Subject: Folding quadcopter frame for camera work

We film and survey from the air. We want a folding quadcopter frame with electric landing gear, delivered as a kit without motors. We expect to take 1,000 a year and can pay about 250 euros a kit.

The motors stand 960 mm apart on the diagonal and carry propellers of up to 22 inches. Each gives 35 N at full thrust and turns at 3,500 to 6,500 rpm. They fix with M3 screws on circles of 25 to 32 mm. Each speed controller measures 70 x 28 x 13 mm and must be housed and cooled. Motor, propeller and controller together weigh 0.2 kg per arm. The battery is a six-cell pack (22.2 V, 2.6 kg, 200 mm long). We draw 40 A in hover and 120 A for ten seconds.

The camera and its gimbal weigh 2 kg and hook onto two round rails, 10 mm in diameter and 160 mm apart. On the ground they need 280 mm of height below the rails. In flight the raised legs must not hang lower than the rails, and they must go up or down within 6 seconds, on one radio channel. A satellite receiver of 40 g, with a 25 mm pad, has to sit at least 70 mm above the body.

For the car, one person folds the frame by hand, without tools. It must then stand in a case of 540 x 500 x 510 mm inside. The bare frame should weigh 1.7 kg.

We land on rough grass that is often wet, though we do not fly in rain. Please count on 3 g, straight down, at full take-off mass. The pilot must be able to tell front from rear at a distance.

## Design

**What the loads come to**

Battery, camera, four sets of motor gear and a frame that ends up at 1.96 kg make 2.6 + 2.0 + 0.8 + 1.96 = 7.36 kg. A 3 g landing is then 217 N, or 108 N on each of two legs. In flight the worst case is one rotor at full thrust, 35 N at the end of an arm.

Four arms at 45 degrees put neighbouring motors 679 mm apart. With 22 inch propellers (559 mm) that leaves 120 mm between tips.

**Folding the arms so that thrust closes the hinge**

The arms can fold level or downward. Swung level from pivots 150 mm from the centre, each arm would reach 272 mm past the middle, so a pair would measure 544 mm. That is too long for the case either way. Thrust would also work across the hinge pin's play. Folded down, the arms hang beside the legs and the pods end 24 mm above the ground.

Downward folding also lets thrust press the arm's socket against a wall. The moment at the pivot is 35 N x 0.33 m = 11.6 N m. The stop face starts 22 mm above the pivot, so it sees at most 11.6 / 0.022, or about 530 N. The 4 mm pin carries that in double shear at 22 MPa. Bending governs: 265 N a side over 5.7 mm gives up to 250 MPa. The latch carries only the arm's weight and landing shocks. It is a sprung lever whose hook is the tip of an M3 set screw, run up to the socket's tooth at assembly, so the mouldings' scatter does not become arm play. A falling arm lands on a rubber bumper on the hinge block, not on a deck.

The hinge block fills the 38 mm between two decks and is screwed to both. The moment then leaves as a couple of about 300 N in the planes of the decks. A single deck would have to take it in bending.

**Tubes in carbon, plates in aluminium**

An arm tube of 25 x 1 mm has a section modulus of 435 mm³. With 285 mm free, 35 N gives 23 MPa. Aluminium tube of this size is about as stiff, but over arms, legs and skids it adds about 200 g. The tubes are therefore stock roll-wrapped carbon, cut to length.

For the plates the price decides. Carbon sheet costs several times as much as aluminium. At 1.2 mm, 6061-T6 weighs 3.2 kg/m², against 3.1 for 2 mm of carbon, and in its plane it is somewhat less stiff. It is much softer in bending, which the two-deck box mostly avoids. Top deck, hanger plates and tray are 1.2 mm; the motor plates, which do bend, are 2 mm. All are routed and anodised.

The lower deck is 2 mm FR4 with 3 oz copper, and distributes the power as well. A separate board and harness would add mass and joints.

**Legs that lock without loading the screw**

The legs splay 13.5 degrees, so the skid stands 87 mm outside its pivot. A hard landing tries to swing the leg up with 108 N x 0.087 m = 9.4 N m. A servo at the pivot would have to hold that in its gears. A lead screw working a fork on the leg would see about 485 N along its axis.

I keep the screw and let the nut run 4.6 mm further after the leg is down. The flats of its spigots then lie over a shelf on the trunnion, 14 mm from the pivot. The landing load, 9.4 / 0.014 = 670 N, goes through the flats into slots in two side plates. A heel on the trunnion stops the leg the other way.

Lifting is light work. A leg of 156 g needs about 0.34 N m when level, and the nut's lever is never under 12 mm, so 28 N is enough. An N20 gearmotor at 0.032 N m gives about 83 N on an M4 thread of 29 per cent efficiency. The 23.4 mm stroke at 4.4 mm/s takes 5.3 s. A 100:1 gearbox instead of 75:1 would need 6.5 s even unloaded. The thread's 3.6 degree lead angle locks by itself, so there is no brake. Rubber washers end the stroke; the controller sees the current rise and cuts off at 0.45 A, so there are no limit switches.

**Pods, rails and mast**

Each speed controller lies under its motor, in a pod with floor vents in the propeller's wash. All four arms use the same moulds. Front pods are red and rear ones black, which shows the heading.

The rails hang in rubber rings. Only the rear pair of hanger brackets holds them fore and aft, and at 2 mm a sudden stop of about 1.5 g with full payload would bend that pair. The brackets are therefore 3 mm thick, which bears 2.25 times as much, or about 3.4 g. The 1.2 mm hanger plates yield sooner if the payload is thrown aft, at about 2.5 g. The battery tray sits aft, at 74 mm from the centre; a 2 kg camera balances the pack at 96 mm forward. A 200 mm pack leaves 79 mm of rail in front of it, of which the front ring takes 8.

The receiver's mast hinges at its foot and is locked by a threaded collar. Folded back, its disc dips into a window of the top deck.

**How the pieces are made**

At 1,000 kits, the sockets, hinge blocks, latches, pods and T-joints are moulded in PA6-GF30, with draft and even walls; bearing and pin holes are finished afterwards. The trunnion combines fork, heel and tube clamp, so it is die-cast in A380 and machined only where it fits something. Side plates and hanger brackets are laser-cut and bent from 5052-H32. Pivot pins, lead screws and the mast's metal parts are turned, and the retract carrier is milled. One nylon clip serves as tray clamp and as rail collar, which saves a mould. Skid caps and tube bungs are moulded in EPDM. Both circuit boards are sprayed with acrylic lacquer after soldering, with their contacts masked. Gearmotors, bushes, connectors, rubber rings, bumpers and fasteners are bought.

**Leads, assembly and service**

Each arm has a power pair and a signal lead, from a socket on the power deck through the hinge block and tube to the pod. Folding draws 21 mm of lead, so a wave of slack lies beyond a tie on a deck spacer. The pins through carbon are stainless.

Retracts and arms are built on the bench. The power deck takes controller, spacers, retracts, brackets and hinge blocks. Then the arms are pinned and plugged in, the top deck closes the body, and latches, rails and legs follow. The latch pins have clips, so the top deck comes off again without a punch.

**Against the brief**

- Motor diagonal 960 mm, propellers (120 mm between tips), motor pattern (slots for 25 to 32 mm circles), controller size (29 mm wide and 13.3 mm high inside the pod) and rails (10 mm, 160 mm apart): met. The controllers' cooling is to be tested.
- Battery: two straps hold it under the tray; to be tried with the pack.
- Thrust of 35 N: the tube has ample margin, at 23 MPa against several hundred. The fold pin's 250 MPa compares with 345 at yield if its 420 steel is left soft, so hardened pivot pins must be specified; the moulded hinge and the decks are to be load-tested.
- Rotor speeds of 3,500 to 6,500 rpm: missed. The arms can resonate within this range, as set out below.
- Case: met, at 482 x 436 x 458 mm with the mast folded, in 540 x 500 x 510.
- Folding by hand: met; four latches and one collar.
- Height below the rails: met, 312 mm under the hanger plates, for 280.
- Raised legs: met; their lowest point is 27 mm above the rails' axis.
- Leg stroke: 5.3 s by calculation; to be timed. One channel works both legs.
- Receiver: met, 85 mm up (70 asked) on a 28 mm disc. Whether it clears the deck with the mast folded depends on its outline, and is to be tried.
- Front from rear: red against black; from how far the pilot can tell them apart has to be tried in the air.
- Current: the plugs are rated for hover (battery 90 A, 120 A peak; arms 15 A, 30 A peak). At 120 A an equal share is already 30 A an arm, so each arm's peak must be measured, and larger plugs fitted if one draws more; the board's heating is to be tested.
- Mass: missed. Arms 472 g, legs 312 g, body 1,133 g and small moving parts 40 g make 1.96 kg. Carbon plates would save only about 40 g. I know no cheap way to take out the other 220 g, so I have to ask the buyer whether 1.96 kg will do, plus what stiffer arms may add.
- Landing at 3 g: the leg tube sees 20 MPa, the skid tube up to 59 and the leg pin, in bending, up to 225. I estimate a local peak near 240 MPa in the top deck, against 275 at yield. That is thin and needs a drop test.
- Wet grass: to be tested. The retracts have grease but no seals, and the boards are open at the sides. Water could short the battery across the power deck, so both boards are lacquered, with only their contacts left bare.
- Price: not costed; parts, moulds and assembly must be quoted against the 250 euros before release. Aluminium plates, shared moulds and small stock gearmotors serve it.

One weak spot remains. With 0.2 kg at its tip, an arm tube alone resonates near 79 Hz, and the pod's mass and the decks lower that. The rotors run at 58 to 108 Hz, so vibration must be measured with motors fitted. Resonance could break an arm in flight, so before release the arms' stiffness must be changed until they resonate outside that range as fitted. A thicker wall alone won't do: with the pod's 57 g added, the tube alone is near 70 Hz and would need 2.4 times its stiffness to reach 108 Hz, while a 2 mm wall gives 1.8 times. The stiffness of hinge and decks has to be measured first, and the tube's diameter and lay-up worked out from it. The model doesn't have this remedy yet: it still has the arms at their present stiffness.

design.py (build123d, millimetres) builds the pieces and their assembly, and ends with product, the parts list, where each made piece names the folder of its shop programs. Its other words: bodies: what moves as one, the first standing still; joins: how the copies of a body hold; joints: a tree, each at 0 in the pose drawn; stops: copies that meet at the end of a range; couples: gears, screws, belts and cables; followers: pushed along until they touch; springs: their two ends; cables: drawn only; order: each copy with the way it comes from, and how far; show: about six seconds of the product at work; carries: the load of its use; yearly: how many are made in a year; spec: the ratings, loads, sizes and flows of such a product; drives: what moves each axis; tools: tool points with their payload. Part 1 of 3:

FILE: design.py
"""Folding 960 mm quadcopter frame with electric landing gear. z is up; the red arms point forward, to -y."""

import math

from build123d import *



def sin(degrees):
    return math.sin(math.radians(degrees))


def cos(degrees):
    return math.cos(math.radians(degrees))


def tan(degrees):
    return math.tan(math.radians(degrees))


def turned(x, y, degrees):
    return x * cos(degrees) - y * sin(degrees), x * sin(degrees) + y * cos(degrees)


def both_sides(half):
    """A closed outline from its half on the +y side."""
    return [*half, *((x, -y) for x, y in reversed(half))]


def quarters(*points):
    """Each point, and its mirror images about both axes."""
    return [(sx * x, sy * y) for x, y in points for sx, sy in ((1, 1), (-1, 1), (-1, -1), (1, -1))]


def keyed(size):
    """The outline of a plug, with two corners cut off."""
    x, y = size[0] / 2, size[1] / 2
    return [(-x, -y), (x - 1, -y), (x, 1 - y), (x, y - 1), (x - 1, y), (-x, y)]


# ---------------------------------------------------------------- sizes
DRAFT = 1
M3_CLEAR, M25_CLEAR, INSERT_D, INSERT_L = 3.4, 2.9, 3.5, 4
TUBE_D, TUBE_WALL, SEAT_PLAY = 25, 1, 0.1  # a slit clamp closes the play
SEAT_D = TUBE_D + SEAT_PLAY
PANEL_T = 1.2  # top deck, hanger plates and tray: in aluminium, this gauge weighs what 2 mm of carbon does
LEAD_IN, EDGE = 0.5, 0.3  # chamfers of the tubes' seats, and of small bores and turned ends

# Body
DECK_T, DECK_GAP, LOWER_Z = 2, 38, 395
FLOOR_Z = LOWER_Z + DECK_T
CEILING_Z = FLOOR_Z + DECK_GAP
TOP_Z = CEILING_Z + PANEL_T
ARM_HEADINGS = (-135, -45, 45, 135)
DECK_SIDE = [(153, 28), (146, 31), (132, 62)]  # rim, from the leg's lobe to the arm
DECK_END = [(92, 125), (49, 152), (38, 151), (24, 135)]  # rim, from the arm to the notch
DECK_ARM_R, DECK_ARM_HALF, DECK_CORNER = 157, 20, 2
LATCH_SLOT_R, LATCH_SLOT_HALF = 134, 4
ARM_WINDOW = [(37, 4), (96, 22), (112, 22), (120, 10)]
SIDE_WINDOW = [(40, 4), (108, 21), (122, 17)]
END_WINDOW = [(40, 8), (66, 14), (95, 14), (121, 8)]
WINDOW_CORNER = 4
SPACER_D, SPACER_THREAD = 6, 8
SPACER_AT = quarters((30, 72), (73, 30), (49, 133), (129, 53))
LOWER_WINDOW = [(36, 38), (44, 33), (64, 52), (64, 86), (52, 88), (37, 54)]
WIRE_SLOT = [(45, 8), (64, 8), (64, 19), (45, 19)]

# Arm hinge: x outward and z up from the fold pivot
FOLD_R, FOLD_HEIGHT, FOLD_DROP, FOLD_SWING, DIHEDRAL = 150, 5.5, 18, 90, 5
FOLD_Z = FLOOR_Z + FOLD_HEIGHT
PIVOT_D, PIVOT_PLAY = 4, 0.05
CLIP_GROOVE_D, CLIP_GROOVE_W, CLIP_T, CLIP_D, PIVOT_TAIL = 3.2, 0.65, 0.6, 7, 1.5  # DIN 6799 3.2
BUSH_D, BUSH_L, BUSH_FLANGE_D, BUSH_FLANGE_T, BUSH_PRESS = 6, 6, 9, 0.8, 0.03
CHEEK_IN, CHEEK_OUT, CHEEK_REAR, CHEEK_FRONT = 14.6, 18.8, -24, 6.5
BLOCK_DRAFT, BLOCK_BACK, BLOCK_BOSS_D = 0.5, -11, 8.4
BLOCK_BOLT_AT, BLOCK_INSERT = [(-16, -19), (-16, 19)], (4, 6)
BLOCK_PEG_AT, BLOCK_PEG_D, BLOCK_PEG_HOLE_D = [(1.5, -16.7), (1.5, 16.7)], 2.8, 3
BLOCK_HOLLOW = [(14.4, 29.5), (14.4, 0), (9.4, -5), (3.2, -28.5)]  # half of it, seen from the rear
STOP_FROM, WIRE_WINDOW_HALF, WIRE_WINDOW_Z = 22, 9, (5, 22)
APRON = [(-8, CHEEK_REAR, 12.8), (-32, -15, 6.5)]  # height, rear edge and half width of the block below the deck
APRON_PLAY = 0.3
BUMPER_Z, BUMPER_D, BUMPER_H, BUMPER_STEM_D, BUMPER_BARB_D, BUMPER_BARB_L = -25, 12, 6, 4, 5.5, 2.5  # catches the falling arm
SLEEVE_D, SLEEVE_L, SOCKET_REAR, SOCKET_WALL, SOCKET_WIRE_D = 28, 48, 5, 3, 20
KNUCKLE_HALF, KNUCKLE_RIB = 13.6, 2.5
SLIT, SLIT_FROM, EAR_HALF = 1.6, 16, 5
SOCKET_EAR_ROOT, SOCKET_EAR_SOLE = (17, 46), (18.5, 42)  # the ears' sole meets the bumper when the arm hangs
SOCKET_SCREW_AT, CROSS_PIN_AT, CROSS_PIN_D = (36, -17.6), 5, 3

# Latch: x outward and z up from its pin
LATCH_X, LATCH_RISE, LATCH_SWING = -11.5, 3.5, 15
LATCH_PIN_D, LATCH_GRIP, LATCH_PIN_HEAD = 3, 16, (5, 1)
SMALL_GROOVE_D, SMALL_CLIP_D = 2.3, 6  # DIN 6799 2.3
LATCH_Z = TOP_Z + LATCH_RISE - FOLD_Z
LATCH_HEEL, LATCH_TIP, LATCH_WALL, LATCH_DRAFT = -18, 25, 2, 4
LATCH_HOOK, HOOK_SCREW_D, HOOK_SCREW_L, HOOK_TAKE_UP = 18, 3, 6, 0.6  # a set screw's tip is the hook, and is run up to the tooth at assembly
LATCH_PLAN = [(LATCH_HEEL, 5.5), (-14.5, 8.8), (LATCH_TIP, 6)]
LATCH_BACK = [(-19, 5.6), (-9, 8.4), (26, 3.4)]
LATCH_CEILING = [(-19, 3.2), (-12.4, 5.5), (-4, 5.5), (26, 1.4)]
LATCH_HEEL_Z = -(LATCH_RISE + LATCH_HEEL * sin(LATCH_SWING)) / cos(LATCH_SWING)
LATCH_SOLE = [(LATCH_HEEL, LATCH_HEEL_Z), (-0.5, -3.2), (13, -LATCH_RISE), (LATCH_TIP, -LATCH_RISE)]
LUG_R, LUG_HALF, LUG_PLAY, LATCH_BOSS_HALF = 3.5, 2.5, 0.25, 3.2
TOOTH_HALF, TOOTH_LAND, TOOTH_RAMP, TOOTH_RISE = 2, 2.5, 11, 1  # it reaches past the pin's level, so the arm's weight can't cam the latch up
SPRING_X, SPRING_D, SPRING_WIRE, SPRING_COILS, SPRING_FREE = -9.5, 5, 0.6, 6, 12
SPRING_L = LATCH_RISE + LATCH_CEILING[1][1]
PIP_D, PIP_H = 3.8, 1.5  # grips the spring's end coil, so it comes off with the latch

# Motor pod: x outward and z up from the arm's axis under the motor
MOTOR_R, PLATE_T, RIM_Z, POD_WALL = 480, 2, 3.5, 2
PLATE_TOP = RIM_Z + PLATE_T
MOTOR_S = (MOTOR_R - FOLD_R + (FOLD_DROP + PLATE_TOP) * sin(DIHEDRAL)) / cos(DIHEDRAL)
POD_HALF, POD_REAR, POD_NOSE, POD_CORNER, POD_BLEND, NOSE_FROM, TUBE_END = 23, -40, 48, 5, 3, 30.5, -47
POD_PLAN = [(TUBE_END, 15), (-38, POD_HALF), (38, POD_HALF), (POD_NOSE, 13)]
POD_LEVELS = [(RIM_Z, 0), (-4, 0.3), (-13.5, 7.3)]  # height, and how far the wall stands in there
POD_ROOM = [(RIM_Z, 2), (-3.3, 2.3), (-11.5, 8.4)]  # takes a speed controller of 70 x 28 x 13 under the motor's ISO 7380 M3 screw heads
VENT_AT, VENT = [(x, 0) for x in (-16, -8, 0, 8, 16)], (34, 3)  # across the floor and past both sides of the speed controller
CLAMP_REAR, CLAMP_HALF, CLAMP_GAP, CLAMP_RUN_OUT, SADDLE_T, NECK_D, NECK_REAR = -74, 16, 0.5, -30, 1.5, 29, -78
CLAMP_LEVELS = [(CLAMP_GAP, 0), (10, 0.3), (15, 5.2)]
CLAMP_ROOM = [(CLAMP_GAP, 2), (9.2, 2.3), (13, 6)]
ROOM_FILLET, RIB_FILLET = POD_WALL / 2, 0.6  # inside corners of pod and cap, and the roots of their ribs
RIM_STEP_X, SHUT_OFF = POD_REAR + 0.3, 4  # the rim steps down to the clamp at the angle at which the mould's halves shut on each other
CAP_PLAN, CAP_RAKE = [(CLAMP_REAR, CLAMP_HALF), (-41, CLAMP_HALF), (-32, 10)], [(-32, 7), (-41, 15)]
REAR_SCREW_AT, FRONT_SCREW_AT = ([(x, -18.2), (x, 18.2)] for x in (-70, -44.5))  # the rear pair goes in from above, the front pair from below
CLAMP_BOSS_D, CLAMP_BOSS_H = 7, 7.5
POD_BORE_L, CLAMP_BORE_L, NOSE_BORE_L, NOSE_WELL_D = 8.5, 5.7, 9.5, 5.6  # holes of the inserts, and the well of the nose's screw
SADDLE_AT, PEG_AT, PEG_D, POD_WIRE_D = (-57, -49), -64, 3, 20
BUNG_FLANGE_D, BUNG_FLANGE_T, BUNG_H, BUNG_FLOOR, BUNG_SQUEEZE = 24.6, 1.5, 10, 4, 0.3
BUNG_DEPTH = 15  # the socket's seat, so far up the tube that the speed controller's plug and leads have room
PLATE_SCREW_AT = [(x, y) for x in (-35, 27) for y in (-18.5, 18.5)]  # their heads, the nose and the cap leave a flat seat of 60 for the motor
NOSE_TOP, NOSE_SCREW_X, NOSE_FOOT_Z, NOSE_SEAT_Z, NOSE_BOSS_D = 9, 41.5, -3, -5.2, 11
NOSE_LEVELS, NOSE_ROOM = [(RIM_Z, 0), (PLATE_TOP, 0.1), (NOSE_TOP, 3.5)], [(RIM_Z, 2), (4.7, 2.1), (NOSE_TOP - POD_WALL, 4.3)]
NOSE_PEG_AT = [(36, -19.2), (36, 19.2)]
NOSE_TAB = [(-6, RIM_Z), (-4, 1.5), (4, 1.5), (6, RIM_Z)]  # carries the gate, so that its vestige stands free under the motor plate
MOTOR_SHAFT_D, MOTOR_HOLE_D, MOTOR_SLOT_R, MOTOR_HOLE_R = 6, 3.2, (12.5, 16), (9.5, 8)  # M3 on circles of 25 to 32, and 19 x 16
MOTOR_WIRE_AT, MOTOR_VENT_X, MOTOR_WIRE_SLOT = [(-23.5, -11), (-23.5, 11)], 21, (16, 5)
ARM_TUBE_FROM = SOCKET_WALL - SOCKET_REAR
ARM_TUBE_L = MOTOR_S + TUBE_END - ARM_TUBE_FROM
BAND_L, BAND_T, BAND_GAP = 50, 0.4, 0.6

# Leg: x outward and z up from its pivot
LEG_X, LEG_Z, LEG_SPLAY, LEG_SWING = 142, 373, 13.5, 76
SKID_D, SKID_L, FOOT_D, FOOT_L, FOOT_END, FOOT_SQUEEZE = 16, 426, 24, 36, 5, 0.6
FOOT_TAPER, FOOT_ROUND = (2.5, 6), 7
LEG_L = (LEG_Z - FOOT_D / 2) / cos(LEG_SPLAY)
HUB_R, HUB_HALF, NECK_WEB, NECK_RIM = 6, 9, 3.6, 2.8
NECK_FOOT_HALF, NECK_FOOT_H, NECK_FOOT_SLOPE = 11.2, 6.5, 30  # the neck spreads toward the cup's wall
NECK_FOOT = [(9.5, 0), (9.2, 8.5), (6.5, NECK_FOOT_HALF), (-6.5, NECK_FOOT_HALF), (-9.2, 8.5)]
CUP_D, CUP_FROM, CUP_FLOOR, CUP_TO, CUP_SLIT_FROM = 29, 25, 3, 54, 33
CUP_EAR = [(12.8, -34), (22, -40), (22, -49), (12.8, -53.5)]
CUP_SCREW_AT, CUP_STOCK = (18, -44.5), 0.25
CUP_RELIEF_FROM, CUP_RELIEF_W = 3, 3  # a slot across the slit's end frees the clamp's band from the floor
CUP_HAUNCH = [(14.7, 0.5), (14.4, 7.5), (8, 12)]  # the band thickens toward its ears
FORK_R, FORK_GAP, FORK_PLAY, FORK_SLOT_FROM, FORK_STOCK = 17.5, 10, 0.5, 8.8, 0.5
FORK_TINE = [(-5, 5), (-2.6, 13.7), (1.5, 17.3), (8, 15.8)]  # the tine that lifts the leg, with the leg down
FORK_ANGLE = LEG_SPLAY + LEG_SWING / 2
SHELF_X, SHELF_FOOT, LOCK_PLAY = (10, 16.5), [(16.5, 4.5), (6, -8)], 0.08  # the other tine ends in a shelf that the nut runs onto
HEEL_X, HEEL_FOOT = (-23.5, -16.5), [(-3, -9), (-22.5, 3.2)]  # stops on the carrier with the leg down
TEE_SLEEVE_D, TEE_SLEEVE_L, TEE_D, TEE_COLLAR_D, TEE_TOP, TEE_COLLAR, TEE_SEAT = 22, 36, 29, 31, 33, 8, 13
TEE_EAR = [(17, 8.5), (22, 16), (22, 24), (14, 30)]
TEE_SCREW_AT = [(-18.2, 20), (18.2, 20)]
SKID_PIN_D, SKID_PIN_HOLE_D = 3, 3.1
LEG_TUBE_FROM = CUP_FROM + CUP_FLOOR
LEG_TUBE_L = LEG_L - TEE_SEAT - LEG_TUBE_FROM

# Retract: x outward and z up from the leg's pivot
SCREW_Z, SCREW_D, SCREW_PITCH, SCREW_NECK_D = 12, 4, 0.7, 3
NUT_UP_X, NUT_LOCK_X = -SCREW_Z * tan(LEG_SWING / 2), 14  # the leg is down at -NUT_UP_X; beyond it the nut only locks
NUT_STROKE = NUT_LOCK_X - NUT_UP_X
NUT_D, NUT_HALF, SPIGOT_D, SPIGOT_FLATS, SLOT_PLAY, SLOT_RUN_OUT = 9, 4.7, 6, 5, 0.08, 0.8
SHELF_Z = SCREW_Z - SPIGOT_FLATS / 2 - LOCK_PLAY
BUFFER_D, BUFFER_T = 7, 2  # rubber washers on the screw end both strokes softly
SIDE_T, CARRIER_HALF, FLANGE_OUT = 2.5, 10, 24
RETRACT_TOP = LOWER_Z - LEG_Z
CARRIER_REAR, CARRIER_FRONT, CARRIER_WALL, CARRIER_CHAMFER = -81, -18, 6, 2
GEARMOTOR_W, GEARMOTOR_H, GEARMOTOR_L, GEARBOX_L, GEARMOTOR_X = 12, 10, 24, 9, -45.5
POCKET_PLAY, END_FLOAT = 0.1, 0.35  # the gearmotor floats along the screw, and so takes none of its thrust
SHAFT_D, SHAFT_L, SHAFT_FLAT = 3, 10, 1
CARRIER_BOTTOM = SCREW_Z - GEARMOTOR_H / 2 - POCKET_PLAY
THRUST_D, THRUST_T, THRUST_RACE_T = 9, 4, 1  # F4-9M ball thrust bearing
THRUST_X = CARRIER_FRONT - CARRIER_WALL - THRUST_T
COUPLING_D, COUPLING_L, COUPLING_SEAT, COUPLING_ROOM, TERMINAL_ROOM, WIRE_NOTCH = 8, 16, 7.5, 9.6, 5, (5, 3.5)
COUPLING_X = THRUST_X - END_FLOAT - COUPLING_L
SET_SCREW_AT, SET_SCREW_D, SET_SCREW_L, DRIVE_PIN_AT, DRIVE_PIN_D = 4.5, 2.5, 3, 12.5, 2
DRIVE_PIN_X, PUNCH_HOLE_D = COUPLING_X + DRIVE_PIN_AT, 4  # through this hole the coupling is backed up while its pin goes in or out
COLLAR_X, COLLAR_D = CARRIER_FRONT + BUSH_FLANGE_T, 7
THREAD_FROM, THREAD_TO = NUT_UP_X - NUT_D / 2, NUT_LOCK_X + NUT_D / 2
SCREW_TAIL, SCREW_TIP = GEARMOTOR_X + SHAFT_L + 0.4, THREAD_TO + BUFFER_T + CLIP_GROOVE_W + PIVOT_TAIL
CARRIER_SCREW_AT, CARRIER_THREAD = [(x, 13) for x in (-78, -41, -34)], 6.5
DOWEL_AT, DOWEL_D, DOWEL_L = [(x, SCREW_Z) for x in (-72.1, -28.8)], 2.5, 6  # they set pivot and slots true to the screw
DOWEL_SLOT = (3.5, DOWEL_D + 0.04)  # the front dowel places a side plate; the rear one lies in this slot, and only keeps it from turning
SIDE_NOSE, SIDE_NOSE_Z, SIDE_HUB_R, LIP_FRONT, LIP_GAP, LIP_PLAY = 22, 5, 8, -25.5, 0.3, 0.1
FLANGE_BOLT_X, FLANGE_SPACER_X, FLANGE_SCREW_Y, FLANGE_CORNER = (-60, -12), 5, 19, 5

# Rails and tray
RAIL_D, RAIL_FRONT, RAIL_L, RAIL_X, RAIL_Z = 10, -105, 235, 80, 325
HANGER_Y, HANGER_W, HANGER_TOP, RING_SEAT_D, RING_D, RING_BORE, RING_T = 73, 26, 67, 15, 18, 9.5, 8
HANGER_SCREW_AT = [(x, z) for z in (22, 36) for x in (-7.5, 7.5)]  # from the rail
BRACKET_T, BRACKET_FOOT, BRACKET_LOW, BRACKET_SCREW_AT = 3, 19, 17, [(-5, 13.5), (5, 13.5)]  # at 2 mm, a sudden stop of 1.5 g would bend the rear pair
RING_Y = HANGER_Y + PANEL_T / 2
TRAY_Y = RING_Y  # the battery hangs aft and balances the gimbal, which has the rails' front ends
TRAY_SIZE, TRAY_CORNER, TRAY_CLIP_Y, TRAY_NOTCH_X, TRAY_NOTCH_W = (176, 100), 4, 42, 62, 34
TRAY_WINDOW_X, TRAY_WINDOW = 22, (16, 32)
CLIP_OUTSIDE, CLIP_W, CLIP_SCREW_X, CLIP_END, CLIP_LUG = 15, 8, 11.2, 15.5, 3
TRAY_Z = RAIL_Z + CLIP_OUTSIDE / 2
STRAP_W, STRAP_T, STRAP_X, STRAP_Y, STRAP_SLOT = 20, 1.2, 36, 32, 4

# Mast: z up from the top deck
MAST_Y, MAST_H, MAST_ROD_D, MAST_ROD_FROM = 20, 85, 4, 15
MAST_FLANGE_D, MAST_FLANGE_T, MAST_STUD_D, MAST_STUD_L = 16, 2.5, 5, 10
MAST_D, MAST_PITCH, MAST_PIN_Z, MAST_PIN_D, MAST_EAR_TOP, TONGUE_T, TONGUE_ROUND = 7, 0.75, 7.5, DOWEL_D, 10.3, 2.4, 4
MAST_SHOULDER, MAST_KNUCKLE_TOP, MAST_PLAY = 12, 27, 0.06
MAST_COLLAR_D, MAST_COLLAR_L, MAST_COLLAR_THREAD, MAST_COLLAR_TURNS = 10, 16.5, 7, 13
DISC_D, DISC_T, DISC_HUB_D, DISC_HUB_L = 28, 2, 7, 6

# Electrics
COVER_D, COVER_H, COVER_WALL, COVER_DRAFT, KNOB_D, KNOB_H, KNOB_EDGE = 48, 5.8, 1.8, 10, 21, 6, 0.8
BATTERY_PAD_X, BATTERY_HOLE_D, ARM_SOCKET_R = 12, 4, 36
BATTERY_PAD_AT = [(-BATTERY_PAD_X, 0), (BATTERY_PAD_X, 0)]
BATTERY_LEAD_D, GRIP_BORE, GRIP_W, GRIP_T, GRIP_L = 5.5, 5.3, 12, 3, 10  # the tapered bore squeezes the silicone jacket
XT30_SIZE, XT30_PIN_AT = (5.6, 14), (-4.4, 0.6, 5)  # plus, minus and the signal pair
XT30_SOCKET_H, XT30_PLUG_H, XT30_HOLE_D, POD_SOCKET_L = 7, 9, 1.8, 12
ARM_LEAD_D = (3, 3, 1.6)
TIE_Z, TIE_W, TIE_T, TIE_HEAD, TIE_REACH = 19, 2.5, 1, 4, 8.9  # reach: from the spacer's axis to the middle of the three leads
XT90_SIZE, XT90_PITCH, XT90_Y = (30, 21, 10.5), 11, 58
XH_SIZE, XH_PLUG_H, XH_PITCH = (7.4, 5.8, 7), 2.8, 2.5  # JST XH, for the controller's supply
PH_SIZE, PH_PLUG_H, PH_PITCH = (5.9, 4.5, 6), 2, 2  # JST PH, for the gearmotors: neither series mates with the other
FEED_SOCKET_AT, SIGNAL_HEADER_AT = (-14, 46), (0, -52)
CONTROLLER_Y, CONTROLLER_SIZE, CONTROLLER_CORNER, CONTROLLER_T, CONTROLLER_LIFT = 84, (48, 52), 3, 1.6, 10
CONTROLLER_HOLE_AT = quarters((20, 22))
CONTROLLER_SOCKET_AT = [(-10, -21), (19.5, 4), (-19.5, 4)]  # supply, right motor, left motor
CONTROLLER_SOCKET_TURN = (0, 90, -90)

BOTTOM = (Align.CENTER, Align.CENTER, Align.MIN)
TOP = (Align.CENTER, Align.CENTER, Align.MAX)


# ---------------------------------------------------------------- sketches
def outline(points, plane=Plane.XY, corner=0, inset=0):
    anticlockwise = sum(a[0] * b[1] - a[1] * b[0] for a, b in zip(points, [*points[1:], points[0]])) > 0
    with BuildSketch(plane) as sketch:
        Polygon(*(points if anticlockwise else points[::-1]), align=None)
        if inset:
            offset(amount=-inset, kind=Kind.INTERSECTION)
        if corner:
            fillet(sketch.vertices(), corner)
    return sketch.sketch


def circles(d, places=((0, 0),), plane=Plane.XY):
    with BuildSketch(plane) as sketch:
        with Locations(*places):
            Circle(d / 2)
    return sketch.sketch


def rectangle(x0, x1, y0, y1):
    return [(x0, y0), (x1, y0), (x1, y1), (x0, y1)]


def level(z):
    return Plane.XY.offset(z)


def hull(plan, levels, up=1, corner=0):
    """Sections for a loft: the plan, standing in by so much at each height."""
    return [outline(both_sides(plan), level(up * z), corner, inset) for z, inset in levels]


def lead_in(d, face, places=((0, 0),), size=EDGE):
    """The cone that chamfers a bore's mouth in a face."""
    with BuildPart() as cone:
        extrude(circles(d + 2 * size, places, face), -2 * size, taper=45)
    return cone.part


def half_section(points):
    """(radius, z) points for a revolve about Z."""
    return outline(points, Plane.XZ)


def on_axis(x, z):
    """A point of the hinge, in the frame of the arm's axis."""
    s, w = turned(x, z, -DIHEDRAL)
    return s, w - FOLD_DROP


# ---------------------------------------------------------------- body
def deck_rim(notch_r, notch_half):
    """The lobed rim that both decks share, with a notch at each arm."""
    at_arm = [(DECK_ARM_R, -DECK_ARM_HALF), (DECK_ARM_R, -notch_half), (notch_r, -notch_half), (notch_r, notch_half), (DECK_ARM_R, notch_half), (DECK_ARM_R, DECK_ARM_HALF)]
    quarter = [*DECK_SIDE, *(turned(*p, 45) for p in at_arm), *DECK_END]
    half = [*quarter, *((-x, y) for x, y in reversed(quarter))]
    return both_sides(half)


HINGE_BOLT_AT = [turned(FOLD_R + x, y, heading) for heading in ARM_HEADINGS for x, y in BLOCK_BOLT_AT]
HINGE_PEG_AT = [turned(FOLD_R + x, y, heading) for heading in ARM_HEADINGS for x, y in BLOCK_PEG_AT]
SPRING_PEG_AT = [turned(FOLD_R + LATCH_X + SPRING_X, 0, heading) for heading in ARM_HEADINGS]
RETRACT_BOLT_AT = [(side * (LEG_X + x), side * way * FLANGE_SCREW_Y) for side in (1, -1) for way in (-1, 1) for x in FLANGE_BOLT_X]
LOBE_SPACER_AT = quarters((LEG_X + FLANGE_SPACER_X, FLANGE_SCREW_Y))  # they share the legs' loads between both decks
BRACKET_BOLT_AT = [(sx * RAIL_X + x, sy * (HANGER_Y - y)) for sx, sy in quarters((1, 1)) for x, y in BRACKET_SCREW_AT]
CONTROLLER_BOLT_AT = [(x, CONTROLLER_Y + y) for x, y in CONTROLLER_HOLE_AT]
POWER_DECK_HOLE_AT = [*SPACER_AT, *LOBE_SPACER_AT, *HINGE_BOLT_AT, *RETRACT_BOLT_AT, *BRACKET_BOLT_AT, *CONTROLLER_BOLT_AT, (0, 0)]


def make_top_deck():
    with BuildPart() as deck:
        extrude(outline(deck_rim(LATCH_SLOT_R, LATCH_SLOT_HALF), corner=DECK_CORNER), PANEL_T)
        for window, headings in ((ARM_WINDOW, ARM_HEADINGS), (SIDE_WINDOW, (0, 180)), (END_WINDOW, (90, 270))):
            for heading in headings:
                extrude(outline([turned(*p, heading) for p in both_sides(window)], corner=WINDOW_CORNER), PANEL_T, mode=Mode.SUBTRACT)
        extrude(circles(M3_CLEAR, SPACER_AT + LOBE_SPACER_AT + HINGE_BOLT_AT), PANEL_T, mode=Mode.SUBTRACT)
        extrude(circles(BLOCK_PEG_HOLE_D, HINGE_PEG_AT + SPRING_PEG_AT), PANEL_T, mode=Mode.SUBTRACT)
        extrude(circles(MAST_STUD_D + 0.3, [(0, MAST_Y)]), PANEL_T, mode=Mode.SUBTRACT)
    return deck.part


def power_deck_blank():
    """The power board's outline; the hinge blocks' aprons reach down through its notches."""
    with BuildPart() as deck:
        extrude(outline(deck_rim(FOLD_R + CHEEK_REAR - APRON_PLAY, APRON[0][2] + APRON_PLAY), corner=1), DECK_T)
        for window in (LOWER_WINDOW, WIRE_SLOT):
            for sx, sy in quarters((1, 1)):
                extrude(outline([(sx * x, sy * y) for x, y in window], corner=WINDOW_CORNER), DECK_T, mode=Mode.SUBTRACT)
    return deck.part


def make_power_deck():
    with BuildPart() as deck:
        add(power_deck_blank())
        extrude(circles(M3_CLEAR, POWER_DECK_HOLE_AT), DECK_T, mode=Mode.SUBTRACT)
        extrude(circles(BLOCK_PEG_HOLE_D, HINGE_PEG_AT), DECK_T, mode=Mode.SUBTRACT)
        extrude(circles(BATTERY_HOLE_D, BATTERY_PAD_AT), DECK_T, mode=Mode.SUBTRACT)
        extrude(circles(XT30_HOLE_D, [turned(ARM_SOCKET_R, y, heading) for heading in ARM_HEADINGS for y in XT30_PIN_AT[:2]]), DECK_T, mode=Mode.SUBTRACT)
    return deck.part


def cover_room():
    with BuildPart() as room:
        extrude(circles(COVER_D - 2 * COVER_WALL), COVER_H - COVER_WALL, taper=COVER_DRAFT)
        fillet(room.edges().sort_by(Axis.Z)[-1], 0.8)
        extrude(circles(M3_CLEAR), COVER_H)
    return room.part


def make_power_cover():
    """Covers the battery lead's solder joints."""
    with BuildPart() as cover:
        extrude(circles(COVER_D), COVER_H, taper=COVER_DRAFT)
        fillet(cover.edges().sort_by(Axis.Z)[-1], 2)
        add(cover_room(), mode=Mode.SUBTRACT)
    return cover.part


def make_cover_knob():
    with BuildPart() as knob:
        Cylinder(KNOB_D / 2, KNOB_H, align=BOTTOM)
        chamfer(knob.edges().filter_by(GeomType.CIRCLE), KNOB_EDGE)
        extrude(circles(3), KNOB_H, mode=Mode.SUBTRACT)
    return knob.part


def make_cord_grip():
    """Hangs under the power deck and takes the pull of the battery lead off its solder joints."""
    with BuildPart() as grip:
        with BuildSketch():
            SlotCenterToCenter(2 * BATTERY_PAD_X, GRIP_W)
        extrude(amount=-GRIP_T)
        extrude(circles(GRIP_W - 1, BATTERY_PAD_AT), -GRIP_L, taper=4)
        extrude(circles(GRIP_BORE, BATTERY_PAD_AT), -GRIP_L, taper=DRAFT, mode=Mode.SUBTRACT)
        extrude(circles(M3_CLEAR), -GRIP_T, mode=Mode.SUBTRACT)
    return grip.part


def make_controller():
    with BuildPart() as board:
        with BuildSketch():
            RectangleRounded(*CONTROLLER_SIZE, CONTROLLER_CORNER)
            with Locations(*CONTROLLER_HOLE_AT):
                Circle(M3_CLEAR / 2, mode=Mode.SUBTRACT)
        extrude(amount=CONTROLLER_T)
    return board.part


# ---------------------------------------------------------------- arm hinge
def stop_face_x(z):
    """Where the socket's rear face lies when the arm is up."""
    return -SOCKET_REAR / cos(DIHEDRAL) - z * tan(DIHEDRAL)


BLOCK_TOP = DECK_GAP - FOLD_HEIGHT
BLOCK_WALL_X = stop_face_x(STOP_FROM) + (STOP_FROM + FOLD_HEIGHT) * tan(BLOCK_DRAFT)


def apron_face_x(z):
    return BLOCK_WALL_X + (z + FOLD_HEIGHT) * tan(BLOCK_DRAFT)


BUMPER_SEAT_X = apron_face_x(BUMPER_Z)


def block_room():
    """The hollow behind the stop wall and the apron, the window that the wires pass, and the bumper's hole."""
    back = Plane.YZ.offset(BLOCK_BACK)
    with BuildPart() as room:
        extrude(outline([*BLOCK_HOLLOW, *((-y, z) for y, z in reversed(BLOCK_HOLLOW))], back, corner=1.5), 2 * CHEEK_REAR, taper=-BLOCK_DRAFT)
        extrude(outline(rectangle(-WIRE_WINDOW_HALF, WIRE_WINDOW_HALF, *WIRE_WINDOW_Z), back, corner=3), BLOCK_WALL_X - BLOCK_BACK, taper=3)
        extrude(circles(BUMPER_STEM_D, [(0, BUMPER_Z)], back), BLOCK_WALL_X - BLOCK_BACK)
    return room.part


def hinge_block_moulding():
    foot = level(-FOLD_HEIGHT)
    plan = [(CHEEK_REAR, CHEEK_OUT), (CHEEK_FRONT, CHEEK_OUT), (CHEEK_FRONT, CHEEK_IN), (BLOCK_WALL_X, CHEEK_IN)]
    with BuildPart() as block:
        extrude(outline(both_sides(plan), foot, corner=0.8), DECK_GAP, taper=BLOCK_DRAFT)
        extrude(circles(BLOCK_BOSS_D, BLOCK_BOLT_AT, foot), DECK_GAP, taper=BLOCK_DRAFT)
        apron = [(-FOLD_HEIGHT, *APRON[0][1:]), *APRON]
        loft([outline(rectangle(rear, apron_face_x(z), -half, half), level(z), corner=0.8) for z, rear, half in apron], ruled=True)
        add(block_room(), mode=Mode.SUBTRACT)
        # the face that takes the rotor's thrust
        stop = [(stop_face_x(z), z) for z in (STOP_FROM - 4, BLOCK_TOP + 1)]
        extrude(outline([*stop, (0, BLOCK_TOP + 1), (0, STOP_FROM - 4)], Plane.XZ), CHEEK_IN - 1.5, both=True, mode=Mode.SUBTRACT)
        for end, through in ((foot, -DECK_T), (level(BLOCK_TOP), PANEL_T)):
            extrude(circles(BLOCK_PEG_D, BLOCK_PEG_AT, end), through, taper=DRAFT)
        # lug for the latch, and a peg that stands through the deck and centres the spring
        extrude(outline(rectangle(LATCH_X - LUG_R, LATCH_X + LUG_R, -LUG_HALF, LUG_HALF), level(BLOCK_TOP)), LATCH_Z + LUG_R - BLOCK_TOP, taper=BLOCK_DRAFT)
        fillet(block.edges().group_by(Axis.Z)[-1].filter_by(Axis.Y), LUG_R - 0.5)
        extrude(circles(BLOCK_PEG_D, [(LATCH_X + SPRING_X, 0)], level(BLOCK_TOP)), PANEL_T + PIP_H, taper=DRAFT)
        for end, inward in ((foot, 1), (level(BLOCK_TOP), -1)):
            extrude(circles(BLOCK_INSERT[0] + 0.03, BLOCK_BOLT_AT, end), inward * BLOCK_INSERT[1], taper=BLOCK_DRAFT, mode=Mode.SUBTRACT)
            extrude(circles(3.6, BLOCK_BOLT_AT, end), inward * DECK_GAP / 2, taper=BLOCK_DRAFT, mode=Mode.SUBTRACT)
    return block.part


def make_hinge_block():
    with BuildPart() as block:
        add(hinge_block_moulding())
        extrude(circles(PIVOT_D, plane=Plane.XZ), CHEEK_OUT + 1, both=True, mode=Mode.SUBTRACT)
        add(lead_in(PIVOT_D, Plane((0, CHEEK_OUT, 0), z_dir=(0, 1, 0))), mode=Mode.SUBTRACT)
        extrude(circles(LATCH_PIN_D, [(LATCH_X, LATCH_Z)], Plane.XZ), LUG_HALF + 1, both=True, mode=Mode.SUBTRACT)
    return block.part


def socket_bore():
    """The tube's seat as cored, with its lead-in."""
    r, depth = TUBE_D / 2 - 0.1, SLEEVE_L - ARM_TUBE_FROM
    with BuildPart() as bore:
        revolve(outline([(ARM_TUBE_FROM, 0), (ARM_TUBE_FROM, r - depth * tan(BLOCK_DRAFT)), (SLEEVE_L - LEAD_IN - 0.1, r), (SLEEVE_L, SEAT_D / 2 + LEAD_IN), (SLEEVE_L, 0)]), Axis.X)
        extrude(outline(rectangle(-SLIT / 2 - 0.2, SLIT / 2 + 0.2, -TUBE_D, -TUBE_D / 3), Plane.YZ.offset(SLEEVE_L)), SLIT_FROM - SLEEVE_L, taper=BLOCK_DRAFT)
    return bore.part


def root_socket_moulding():
    pivot = (0, -FOLD_DROP)
    hook, top = LATCH_X + LATCH_HOOK, LATCH_Z + TOOTH_RISE
    foot = FOLD_DROP + TUBE_D / 2
    tooth = [(hook, foot), (hook, top), (hook - TOOTH_LAND, top), (hook - TOOTH_LAND - TOOTH_RAMP, foot - 0.5)]
    ear = [*((x, -TUBE_D / 2) for x in SOCKET_EAR_ROOT), *(on_axis(x, BUMPER_SEAT_X + BUMPER_H) for x in reversed(SOCKET_EAR_SOLE))]
    with BuildPart() as socket:
        extrude(circles(SLEEVE_D, plane=Plane.YZ.offset(-SOCKET_REAR)), SOCKET_REAR + SLEEVE_L)
        # knuckle, on two ribs
        extrude(circles(2 * SOCKET_REAR, [pivot], Plane.XZ), KNUCKLE_HALF, both=True, taper=BLOCK_DRAFT)
        for x in (-SOCKET_REAR + 0.2, SOCKET_REAR - KNUCKLE_RIB - 0.2):
            extrude(outline(rectangle(x, x + KNUCKLE_RIB, -FOLD_DROP, 0), Plane.XZ), KNUCKLE_HALF - 1.2, both=True, taper=BLOCK_DRAFT)
        extrude(outline(rectangle(-SOCKET_REAR + 1, SOCKET_REAR - 1, -FOLD_DROP, 0), Plane.XZ), EAR_HALF + 1, both=True)
        extrude(outline([on_axis(*p) for p in tooth], Plane.XZ), TOOTH_HALF, both=True)
        extrude(outline(ear, Plane.XZ, corner=1), EAR_HALF, both=True, taper=DRAFT)
        add(socket_bore(), mode=Mode.SUBTRACT)
        extrude(circles(SOCKET_WIRE_D, plane=Plane.YZ), -SOCKET_REAR, mode=Mode.SUBTRACT)
        extrude(circles(M3_CLEAR, [SOCKET_SCREW_AT], Plane.XZ), SLEEVE_D, both=True, mode=Mode.SUBTRACT)
        for side in (1, -1):
            face = Plane((0, side * KNUCKLE_HALF, -FOLD_DROP), z_dir=(0, side, 0))
            extrude(circles(BUSH_D - 0.2, plane=face), -KNUCKLE_HALF, taper=BLOCK_DRAFT, mode=Mode.SUBTRACT)
            add(lead_in(BUSH_D, face), mode=Mode.SUBTRACT)
    return socket.part


def make_root_socket():
    with BuildPart() as socket:
        add(root_socket_moulding())
        extrude(circles(SEAT_D, plane=Plane.YZ.offset(ARM_TUBE_FROM)), SLEEVE_L - ARM_TUBE_FROM, mode=Mode.SUBTRACT)
        for d, place in ((BUSH_D, (0, -FOLD_DROP)), (CROSS_PIN_D, (CROSS_PIN_AT, 0))):
            extrude(circles(d, [place], Plane.XZ), SLEEVE_D, both=True, mode=Mode.SUBTRACT)
    return socket.part


def latch_room():
    """The hollow under the latch. Its outer wall stands just behind the hook screw's tip, and is a second catch."""
    foot = level(-LATCH_RISE)
    hook = [(LATCH_HOOK + HOOK_TAKE_UP - z * tan(LATCH_DRAFT), z) for z in (-LATCH_RISE, 4)]
    with BuildPart() as room:
        extrude(outline(both_sides(LATCH_PLAN), foot, inset=LATCH_WALL), 10, taper=LATCH_DRAFT)
        extrude(outline([*LATCH_CEILING, (26, -10), (-19, -10)], Plane.XZ), 10, both=True, mode=Mode.INTERSECT)
        extrude(outline([*hook, (26, 4), (26, -LATCH_RISE)], Plane.XZ), 10, both=True, mode=Mode.SUBTRACT)
        for side in (1, -1):
            extrude(outline(rectangle(-LATCH_BOSS_HALF, LATCH_BOSS_HALF, side * (LUG_HALF + LUG_PLAY), side * 9), level(7)), -7 - LATCH_RISE, taper=BLOCK_DRAFT, mode=Mode.SUBTRACT)
        extrude(circles(PIP_D, [(SPRING_X, 0)], level(LATCH_CEILING[1][1])), -PIP_H, taper=2, mode=Mode.SUBTRACT)
    return room.part


def latch_moulding():
    with BuildPart() as latch:
        extrude(outline(both_sides(LATCH_PLAN), level(-LATCH_RISE)), 13, taper=LATCH_DRAFT)
        extrude(outline([*LATCH_BACK, (26, -10), (-19, -10)], Plane.XZ), 10, both=True, mode=Mode.INTERSECT)
        fillet(latch.edges().filter_by(lambda e: e.center().Z > 0.1 - LATCH_RISE), 1.8)
        add(latch_room(), mode=Mode.SUBTRACT)
        extrude(outline([(-19, LATCH_HEEL_Z), *LATCH_SOLE[:3], (13, -10), (-19, -10)], Plane.XZ), 10, both=True, mode=Mode.SUBTRACT)
    return latch.part


def make_latch():
    with BuildPart() as latch:
        add(latch_moulding())
        extrude(circles(LATCH_PIN_D, plane=Plane.XZ), 10, both=True, mode=Mode.SUBTRACT)
        extrude(circles(HOOK_SCREW_D, plane=Plane.YZ.offset(LATCH_HOOK)), LATCH_TIP - LATCH_HOOK, mode=Mode.SUBTRACT)
    return latch.part


def tube(d, wall, length):
    with BuildPart() as stock:
        with BuildSketch():
            Circle(d / 2)
            Circle(d / 2 - wall, mode=Mode.SUBTRACT)
        extrude(amount=length)
    return stock.part


def make_latch_spring():
    return tube(SPRING_D, SPRING_WIRE, SPRING_L)


def pivot_pin(grip):
    """About its middle, with a clip's groove at each end of the grip."""
    with BuildPart() as pin:
        Cylinder((PIVOT_D - PIVOT_PLAY) / 2, grip + 2 * (CLIP_GROOVE_W + PIVOT_TAIL))
        chamfer(pin.edges().filter_by(GeomType.CIRCLE), 0.4)
        for side in (1, -1):
            revolve(half_section(rectangle(CLIP_GROOVE_D / 2, PIVOT_D, side * grip / 2, side * (grip / 2 + CLIP_GROOVE_W))), Axis.Z, mode=Mode.SUBTRACT)
    return pin.part


FOLD_GRIP = 2 * CHEEK_OUT + 0.3
LEG_GRIP = 2 * (CARRIER_HALF + SIDE_T) + 0.4


def make_fold_pin():
    return pivot_pin(FOLD_GRIP)


def make_leg_pin():
    return pivot_pin(LEG_GRIP)


# ---------------------------------------------------------------- arm and pod
ARM_PIN_HOLE, ARM_PEG_HOLE = CROSS_PIN_AT - ARM_TUBE_FROM, MOTOR_S + PEG_AT - ARM_TUBE_FROM
ARM_PIN_HOLE_D, ARM_PEG_HOLE_D = CROSS_PIN_D + 0.1, PEG_D + 0.2


def make_arm_tube():
    """Along z; +x is the underside of the arm."""
    with BuildPart() as arm:
        add(tube(TUBE_D, TUBE_WALL, ARM_TUBE_L))
        extrude(circles(ARM_PIN_HOLE_D, [(0, ARM_PIN_HOLE)], Plane.XZ), TUBE_D, both=True, mode=Mode.SUBTRACT)
        extrude(circles(ARM_PEG_HOLE_D, [(0, ARM_PEG_HOLE)], Plane.YZ), TUBE_D, mode=Mode.SUBTRACT)
    return arm.part


def make_band():
    """Shrink sleeve that marks the heading."""
    return tube(TUBE_D + 2 * BAND_T, BAND_T, BAND_L)


BULKHEAD_X = TUBE_END + BUNG_FLANGE_T


def round_knuckles(shell, levels):
    """The edges of a loft at each level but its first."""
    return shell.edges().filter_by(lambda e: e.bounding_box().size.Z < 0.01 and any(abs(e.center().Z - z) < 0.01 for z, _ in levels[1:]))


def clamp_shell(plan, up):
    """Half of the clamp round the tube, with its neck."""
    parting = level(up * CLAMP_GAP)
    with BuildPart() as neck:
        extrude(circles(NECK_D, plane=Plane.YZ.offset(NECK_REAR)), PEG_AT - NECK_REAR)
        extrude(outline(rectangle(NECK_REAR, 0, -CLAMP_HALF, CLAMP_HALF), parting), up * NECK_D / 2, taper=DRAFT, mode=Mode.INTERSECT)
    with BuildPart() as shell:
        loft(hull(plan, CLAMP_LEVELS, up), ruled=True)
        fillet(shell.edges().filter_by(lambda e: up * e.center().Z > CLAMP_GAP + 1), POD_BLEND)
        add(neck.part)
        extrude(circles(CLAMP_BOSS_D, REAR_SCREW_AT + FRONT_SCREW_AT, parting), up * (CLAMP_BOSS_H - CLAMP_GAP), taper=DRAFT)
    return shell.part


def clamp_room(plan, up, rake=None):
    """Its inside: saddles that grip the tube, and the bulkhead that the bung and the tube stop on."""
    depth = CLAMP_LEVELS[-1][0]
    ribs = [*((x - SADDLE_T / 2, x + SADDLE_T / 2) for x in SADDLE_AT), (BULKHEAD_X, BULKHEAD_X + SADDLE_T)]

    def off_parting(edge):
        return up * edge.center().Z > CLAMP_GAP + 1

    def rib_root(edge):
        return off_parting(edge) and any(all(abs(end.X - x) < EDGE for end in edge.vertices()) for rib in ribs for x in rib)

    with BuildPart() as room:
        loft(hull([(CLAMP_REAR + 0.5, CLAMP_HALF), *plan[1:]], CLAMP_ROOM, up), ruled=True)
        if rake:
            add(rake, mode=Mode.SUBTRACT)
        fillet(room.edges().filter_by(off_parting), ROOM_FILLET)
        for rib in ribs:
            extrude(outline(rectangle(*rib, -CLAMP_HALF, CLAMP_HALF), level(up * depth)), -up * depth, taper=BLOCK_DRAFT, mode=Mode.SUBTRACT)
        fillet(room.edges().filter_by(rib_root), RIB_FILLET)
        extrude(circles(TUBE_D, plane=Plane.YZ.offset(TUBE_END)), NECK_REAR - TUBE_END)
        extrude(circles(POD_WIRE_D, plane=Plane.YZ.offset(TUBE_END)), BUNG_FLANGE_T + POD_WALL + 1)
    return room.part


CLAMP_PLAN = [(CLAMP_REAR, CLAMP_HALF), (CLAMP_RUN_OUT, CLAMP_HALF)]  # runs on under the pod, so that no groove lies between their floors


def pod_room():
    """The inside of the pod, open at the top."""
    floor = -CLAMP_LEVELS[-1][0]
    with BuildPart() as room:
        loft(hull(POD_PLAN, POD_ROOM, corner=POD_CORNER - POD_WALL), ruled=True)
        fillet(round_knuckles(room, POD_ROOM), ROOM_FILLET)
        extrude(outline(rectangle(POD_REAR + POD_WALL, POD_NOSE + 5, -POD_HALF - 5, POD_HALF + 5), level(RIM_Z)), floor - RIM_Z, taper=DRAFT, mode=Mode.INTERSECT)
        add(clamp_room(CLAMP_PLAN, -1))
        extrude(circles(PEG_D, [(PEG_AT, 0)], level(floor)), -floor - TUBE_D / 2 + TUBE_WALL + 1, taper=DRAFT, mode=Mode.SUBTRACT)
        extrude(circles(CLAMP_BOSS_D + 0.4, PLATE_SCREW_AT, level(floor)), RIM_Z - floor, taper=BLOCK_DRAFT, mode=Mode.SUBTRACT)
        extrude(circles(NOSE_BOSS_D, [(NOSE_SCREW_X, 0)], level(floor)), NOSE_FOOT_Z - floor, taper=DRAFT, mode=Mode.SUBTRACT)
        # the rim steps down to the clamp's parting, and is open between the plate's rear bosses
        extrude(outline(rectangle(NECK_REAR - 5, RIM_STEP_X, -POD_HALF - 3, POD_HALF + 3), level(RIM_Z)), -RIM_Z - CLAMP_GAP, taper=SHUT_OFF)
        inside = CLAMP_HALF - POD_WALL
        extrude(outline(rectangle(BULKHEAD_X, CLAMP_RUN_OUT, -inside, inside), level(-CLAMP_GAP)), RIM_Z + CLAMP_GAP, taper=-DRAFT)
        split(bisect_by=level(RIM_Z), keep=Keep.BOTTOM)
    return room.part

def make_pod():
    with BuildPart() as pod:
        loft(hull(POD_PLAN, POD_LEVELS, corner=POD_CORNER), ruled=True)
        fillet(round_knuckles(pod, POD_LEVELS), POD_BLEND)
        add(clamp_shell(CLAMP_PLAN, -1))
        add(pod_room(), mode=Mode.SUBTRACT)
        with BuildSketch(level(POD_LEVELS[-1][0])):
            with Locations(*VENT_AT):
                SlotOverall(*VENT, rotation=90)
        extrude(amount=3 * POD_WALL, taper=DRAFT, mode=Mode.SUBTRACT)
        extrude(circles(M25_CLEAR, FRONT_SCREW_AT), -CLAMP_BOSS_H, mode=Mode.SUBTRACT)
        extrude(circles(INSERT_D, REAR_SCREW_AT), -CLAMP_BORE_L, mode=Mode.SUBTRACT)
        extrude(circles(INSERT_D, PLATE_SCREW_AT, level(RIM_Z)), -POD_BORE_L, mode=Mode.SUBTRACT)
        extrude(circles(M25_CLEAR, [(NOSE_SCREW_X, 0)]), NOSE_SEAT_Z, mode=Mode.SUBTRACT)
        extrude(circles(NOSE_WELL_D, [(NOSE_SCREW_X, 0)], level(POD_LEVELS[-1][0])), NOSE_SEAT_Z - POD_LEVELS[-1][0], taper=DRAFT, mode=Mode.SUBTRACT)
    return pod.part


def cap_rake(back=0):
    """All that lies ahead of the cap's raked front, moved back by so much."""
    (x0, z0), (x1, z1) = CAP_RAKE
    with BuildPart() as wedge:
        extrude(outline([(2 * x0 - x1 - back, 2 * z0 - z1), (2 * x1 - x0 - back, 2 * z1 - z0), (0, 2 * z1 - z0), (0, 2 * z0 - z1)], Plane.XZ), POD_HALF, both=True)
    return wedge.part


def cap_room():
    """The inside of the cap, open at the bottom."""
    with BuildPart() as room:
        add(clamp_room(CAP_PLAN, 1, cap_rake(1.5 * POD_WALL)))
        # the hump reaches over the motor plate
        extrude(outline(rectangle(POD_REAR - 0.8, 0, -POD_HALF, POD_HALF)), PLATE_TOP + 0.6, taper=3)
    return room.part


def make_pod_cap():
    with BuildPart() as cap:
        add(clamp_shell(CAP_PLAN, 1))
        add(cap_rake(), mode=Mode.SUBTRACT)
        add(cap_room(), mode=Mode.SUBTRACT)
        extrude(circles(INSERT_D, FRONT_SCREW_AT), CLAMP_BORE_L, mode=Mode.SUBTRACT)
        extrude(circles(M25_CLEAR, REAR_SCREW_AT), CLAMP_BOSS_H, mode=Mode.SUBTRACT)
    return cap.part


def ahead_of(x):
    return outline(rectangle(x, POD_NOSE + 5, -POD_HALF - 5, POD_HALF + 5), level(RIM_Z))


def nose_room():
    with BuildPart() as room:
        loft(hull(POD_PLAN, NOSE_ROOM, corner=POD_CORNER - POD_WALL), ruled=True)
        extrude(ahead_of(NOSE_FROM + POD_WALL), NOSE_TOP, taper=DRAFT, mode=Mode.INTERSECT)
    return room.part


def make_pod_nose():
    with BuildPart() as nose:
        loft(hull(POD_PLAN, NOSE_LEVELS, corner=POD_CORNER), ruled=True)
        fillet(round_knuckles(nose, NOSE_LEVELS), POD_BLEND)
        extrude(ahead_of(NOSE_FROM), NOSE_TOP, taper=DRAFT, mode=Mode.INTERSECT)
        add(nose_room(), mode=Mode.SUBTRACT)
        extrude(outline(NOSE_TAB, Plane.YZ.offset(NOSE_FROM)), POD_WALL)
        roof = level(NOSE_TOP - POD_WALL)
        extrude(circles(CLAMP_BOSS_D, [(NOSE_SCREW_X, 0)], roof), NOSE_FOOT_Z - NOSE_TOP + POD_WALL, taper=DRAFT)
        # two pegs inside the pod's rim keep it square
        extrude(circles(3, NOSE_PEG_AT, roof), -6.5, taper=DRAFT)
        extrude(circles(INSERT_D, [(NOSE_SCREW_X, 0)], level(NOSE_FOOT_Z)), NOSE_BORE_L, mode=Mode.SUBTRACT)
    return nose.part


def make_motor_plate():
    with BuildPart() as plate:
        with BuildSketch() as plan:
            Polygon(*rectangle(POD_REAR + 0.4, NOSE_FROM - 0.3, -POD_HALF, POD_HALF), align=None)
            fillet(plan.vertices().group_by(Axis.X)[0], POD_CORNER)
            Circle(MOTOR_SHAFT_D / 2, mode=Mode.SUBTRACT)
            with PolarLocations(sum(MOTOR_SLOT_R) / 2, 4, start_angle=45):
                SlotCenterToCenter(MOTOR_SLOT_R[1] - MOTOR_SLOT_R[0], MOTOR_HOLE_D, mode=Mode.SUBTRACT)
            with Locations(*((way * MOTOR_HOLE_R[0], 0) for way in (1, -1)), *((0, way * MOTOR_HOLE_R[1]) for way in (1, -1))):
                Circle(MOTOR_HOLE_D / 2, mode=Mode.SUBTRACT)
            with Locations(*MOTOR_WIRE_AT):
                SlotOverall(*MOTOR_WIRE_SLOT, mode=Mode.SUBTRACT)
            with Locations((MOTOR_VENT_X, 0)):
                SlotOverall(*MOTOR_WIRE_SLOT, rotation=90, mode=Mode.SUBTRACT)
            with Locations(*PLATE_SCREW_AT):
                Circle(M25_CLEAR / 2, mode=Mode.SUBTRACT)
        extrude(amount=PLATE_T)
    return plate.part


def bung_room():
    """The seat of the pod's socket, and the holes that grip its three leads."""
    with BuildPart() as room:
        extrude(outline(keyed(XT30_SIZE), level(BUNG_FLANGE_T), inset=-0.05), -BUNG_FLANGE_T - BUNG_DEPTH)
        for y, d in zip(XT30_PIN_AT, ARM_LEAD_D):
            extrude(circles(d, [(0, y)]), -BUNG_DEPTH - BUNG_FLOOR)
    return room.part


def make_bung():
    """Rubber; it holds the pod's socket in the tube's mouth, at z = 0. Its flange is shut in between tube and bulkhead."""
    with BuildPart() as bung:
        with BuildSketch():
            Circle((TUBE_D + BUNG_SQUEEZE) / 2 - TUBE_WALL)
            Rectangle(BUNG_H, TUBE_D, mode=Mode.INTERSECT)
        extrude(amount=-BUNG_DEPTH - BUNG_FLOOR, taper=DRAFT)
        chamfer(bung.faces().sort_by(Axis.Z)[0].edges(), LEAD_IN)
        extrude(circles(BUNG_FLANGE_D), BUNG_FLANGE_T)
        add(bung_room(), mode=Mode.SUBTRACT)
    return bung.part


# ---------------------------------------------------------------- leg
def cup_bore(stock=0.0, draft=0.0):
    """The leg tube's seat in the trunnion, and its slit."""
    depth = CUP_TO - LEG_TUBE_FROM
    with BuildPart() as bore:
        extrude(circles(SEAT_D - 2 * stock, plane=level(-CUP_TO)), depth, taper=draft)
        extrude(outline(rectangle(TUBE_D / 4, TUBE_D, -SLIT / 2 - 0.4, SLIT / 2 + 0.4), level(-CUP_TO)), CUP_TO - CUP_SLIT_FROM, taper=DRAFT)
    return bore.part


LEG_DOWN = Plane.XZ.rotated((0, LEG_SPLAY, 0))  # the retract's x and z in the trunnion, with the leg down
FORK_SPAN = (HEEL_X[1] + 1, FORK_R + 4)  # the heel's end joins the two cheeks


def fork_gap():
    """The room for the nut, between the fork's two cheeks."""
    with BuildPart() as gap:
        extrude(outline(rectangle(*FORK_SPAN, -FORK_GAP / 2 - 0.5, FORK_GAP / 2 + 0.5), level(FORK_R + 1)), -FORK_R - HUB_R - 3, taper=1.5)
        extrude(circles(2 * HUB_R, plane=Plane.XZ), HUB_HALF, both=True, taper=1.5, mode=Mode.SUBTRACT)
        extrude(outline(rectangle(-HUB_R, HUB_R, -CUP_FROM, 0), Plane.XZ), HUB_HALF, both=True, taper=1.5, mode=Mode.SUBTRACT)
    return gap.part


def trunnion_casting():
    """Along -z; the fork and its heel stand out over the hub."""
    fork = [*FORK_TINE, *((x, SHELF_Z + FORK_STOCK) for x in SHELF_X), *SHELF_FOOT, *HEEL_FOOT, *((x, CARRIER_BOTTOM + FORK_STOCK) for x in HEEL_X)]
    with BuildPart() as casting:
        extrude(outline(fork, LEG_DOWN), HUB_HALF - 0.2, both=True, taper=1.5)
        add(fork_gap(), mode=Mode.SUBTRACT)
        with BuildSketch(Plane.XZ):
            with Locations((0, -CUP_FROM / 2)):
                SlotCenterToCenter(CUP_FROM, 2 * HUB_R, rotation=90)
        extrude(amount=HUB_HALF, both=True, taper=1.5)
        foot = [*NECK_FOOT, *((-x, -y) for x, y in NECK_FOOT)]
        extrude(outline(foot, level(-CUP_FROM - 1)), NECK_FOOT_H, taper=NECK_FOOT_SLOPE)
        for side in (1, -1):
            pocket = rectangle(NECK_RIM - HUB_R, HUB_R - NECK_RIM, -CUP_FROM + 0.5, -HUB_R - 0.5)
            face = Plane.XZ.offset(side * NECK_FOOT_HALF)
            extrude(outline(pocket, face, corner=1.5), -side * (NECK_FOOT_HALF - NECK_WEB / 2), taper=4, mode=Mode.SUBTRACT)
            hub = Plane((0, side * HUB_HALF, 0), z_dir=(0, side, 0))
            extrude(circles(BUSH_D - 0.4, plane=hub), -HUB_HALF, taper=2, mode=Mode.SUBTRACT)
            add(lead_in(BUSH_D, hub), mode=Mode.SUBTRACT)
        r = CUP_D / 2
        revolve(half_section([(0, -CUP_FROM - 0.01), (HUB_HALF + 1, -CUP_FROM - 0.2), (r - 1, -CUP_FROM - 0.6), (r, -CUP_FROM - 1.6), (r, -CUP_TO), (0, -CUP_TO)]), Axis.Z)
        extrude(outline(CUP_EAR, Plane.XZ, corner=1), EAR_HALF, both=True, taper=2)
        extrude(outline(both_sides(CUP_HAUNCH), level(-CUP_TO)), CUP_TO - CUP_SLIT_FROM)
        with BuildSketch(Plane.XZ):
            with Locations((CUP_RELIEF_FROM + r, -CUP_SLIT_FROM)):
                SlotOverall(CUP_D, CUP_RELIEF_W)
        extrude(amount=r + 1, both=True, taper=-2.5, mode=Mode.SUBTRACT)
        add(cup_bore(CUP_STOCK, DRAFT), mode=Mode.SUBTRACT)
    return casting.part


def make_trunnion():
    fork = Plane.XZ.rotated((0, FORK_ANGLE - 90, 0))
    with BuildPart() as trunnion:
        add(trunnion_casting())
        add(cup_bore(), mode=Mode.SUBTRACT)
        extrude(circles(SEAT_D + 2 * LEAD_IN, plane=level(-CUP_TO)), LEAD_IN, taper=45, mode=Mode.SUBTRACT)
        half = (SPIGOT_D + FORK_PLAY) / 2
        extrude(outline(rectangle(FORK_SLOT_FROM, FORK_R + 1, -half, half), fork), HUB_HALF, both=True, mode=Mode.SUBTRACT)
        # the two faces between which the lowered leg is locked
        for (x0, x1), z in ((SHELF_X, SHELF_Z), ((HEEL_X[0], HEEL_X[1] + 3), CARRIER_BOTTOM)):
            extrude(outline(rectangle(x0, x1, z, z + 2 * FORK_STOCK), LEG_DOWN), HUB_HALF, both=True, mode=Mode.SUBTRACT)
        for d, place in ((BUSH_D, (0, 0)), (M3_CLEAR, CUP_SCREW_AT)):
            extrude(circles(d, [place], Plane.XZ), CUP_D, both=True, mode=Mode.SUBTRACT)
    return trunnion.part


def make_leg_tube():
    return tube(TUBE_D, TUBE_WALL, LEG_TUBE_L)


def tee_bore():
    """The leg tube's seat in the T-joint, and the slit that runs down to the skid."""
    r = SEAT_D / 2
    with BuildPart() as bore:
        revolve(half_section([(0, 0), (SKID_D / 2 - 1, 0), (r - TUBE_WALL - 0.5, TEE_SEAT), (r, TEE_SEAT), (r, TEE_TOP - LEAD_IN), (r + LEAD_IN, TEE_TOP), (0, TEE_TOP)]), Axis.Z)
        extrude(outline(rectangle(-SLIT / 2 - 0.2, SLIT / 2 + 0.2, -TEE_SLEEVE_L / 2 - 6, TEE_SLEEVE_L / 2 + 6), level(TEE_TOP)), -TEE_TOP, taper=BLOCK_DRAFT)
    return bore.part


def skid_bore(side):
    """Half of the skid's seat in the T-joint."""
    mouth = Plane((0, side * TEE_SLEEVE_L / 2, 0), z_dir=(0, side, 0))
    with BuildPart() as bore:
        extrude(circles(SKID_D + SEAT_PLAY, plane=mouth), -TEE_SLEEVE_L / 2)
        add(lead_in(SKID_D + SEAT_PLAY, mouth, size=LEAD_IN))
    return bore.part
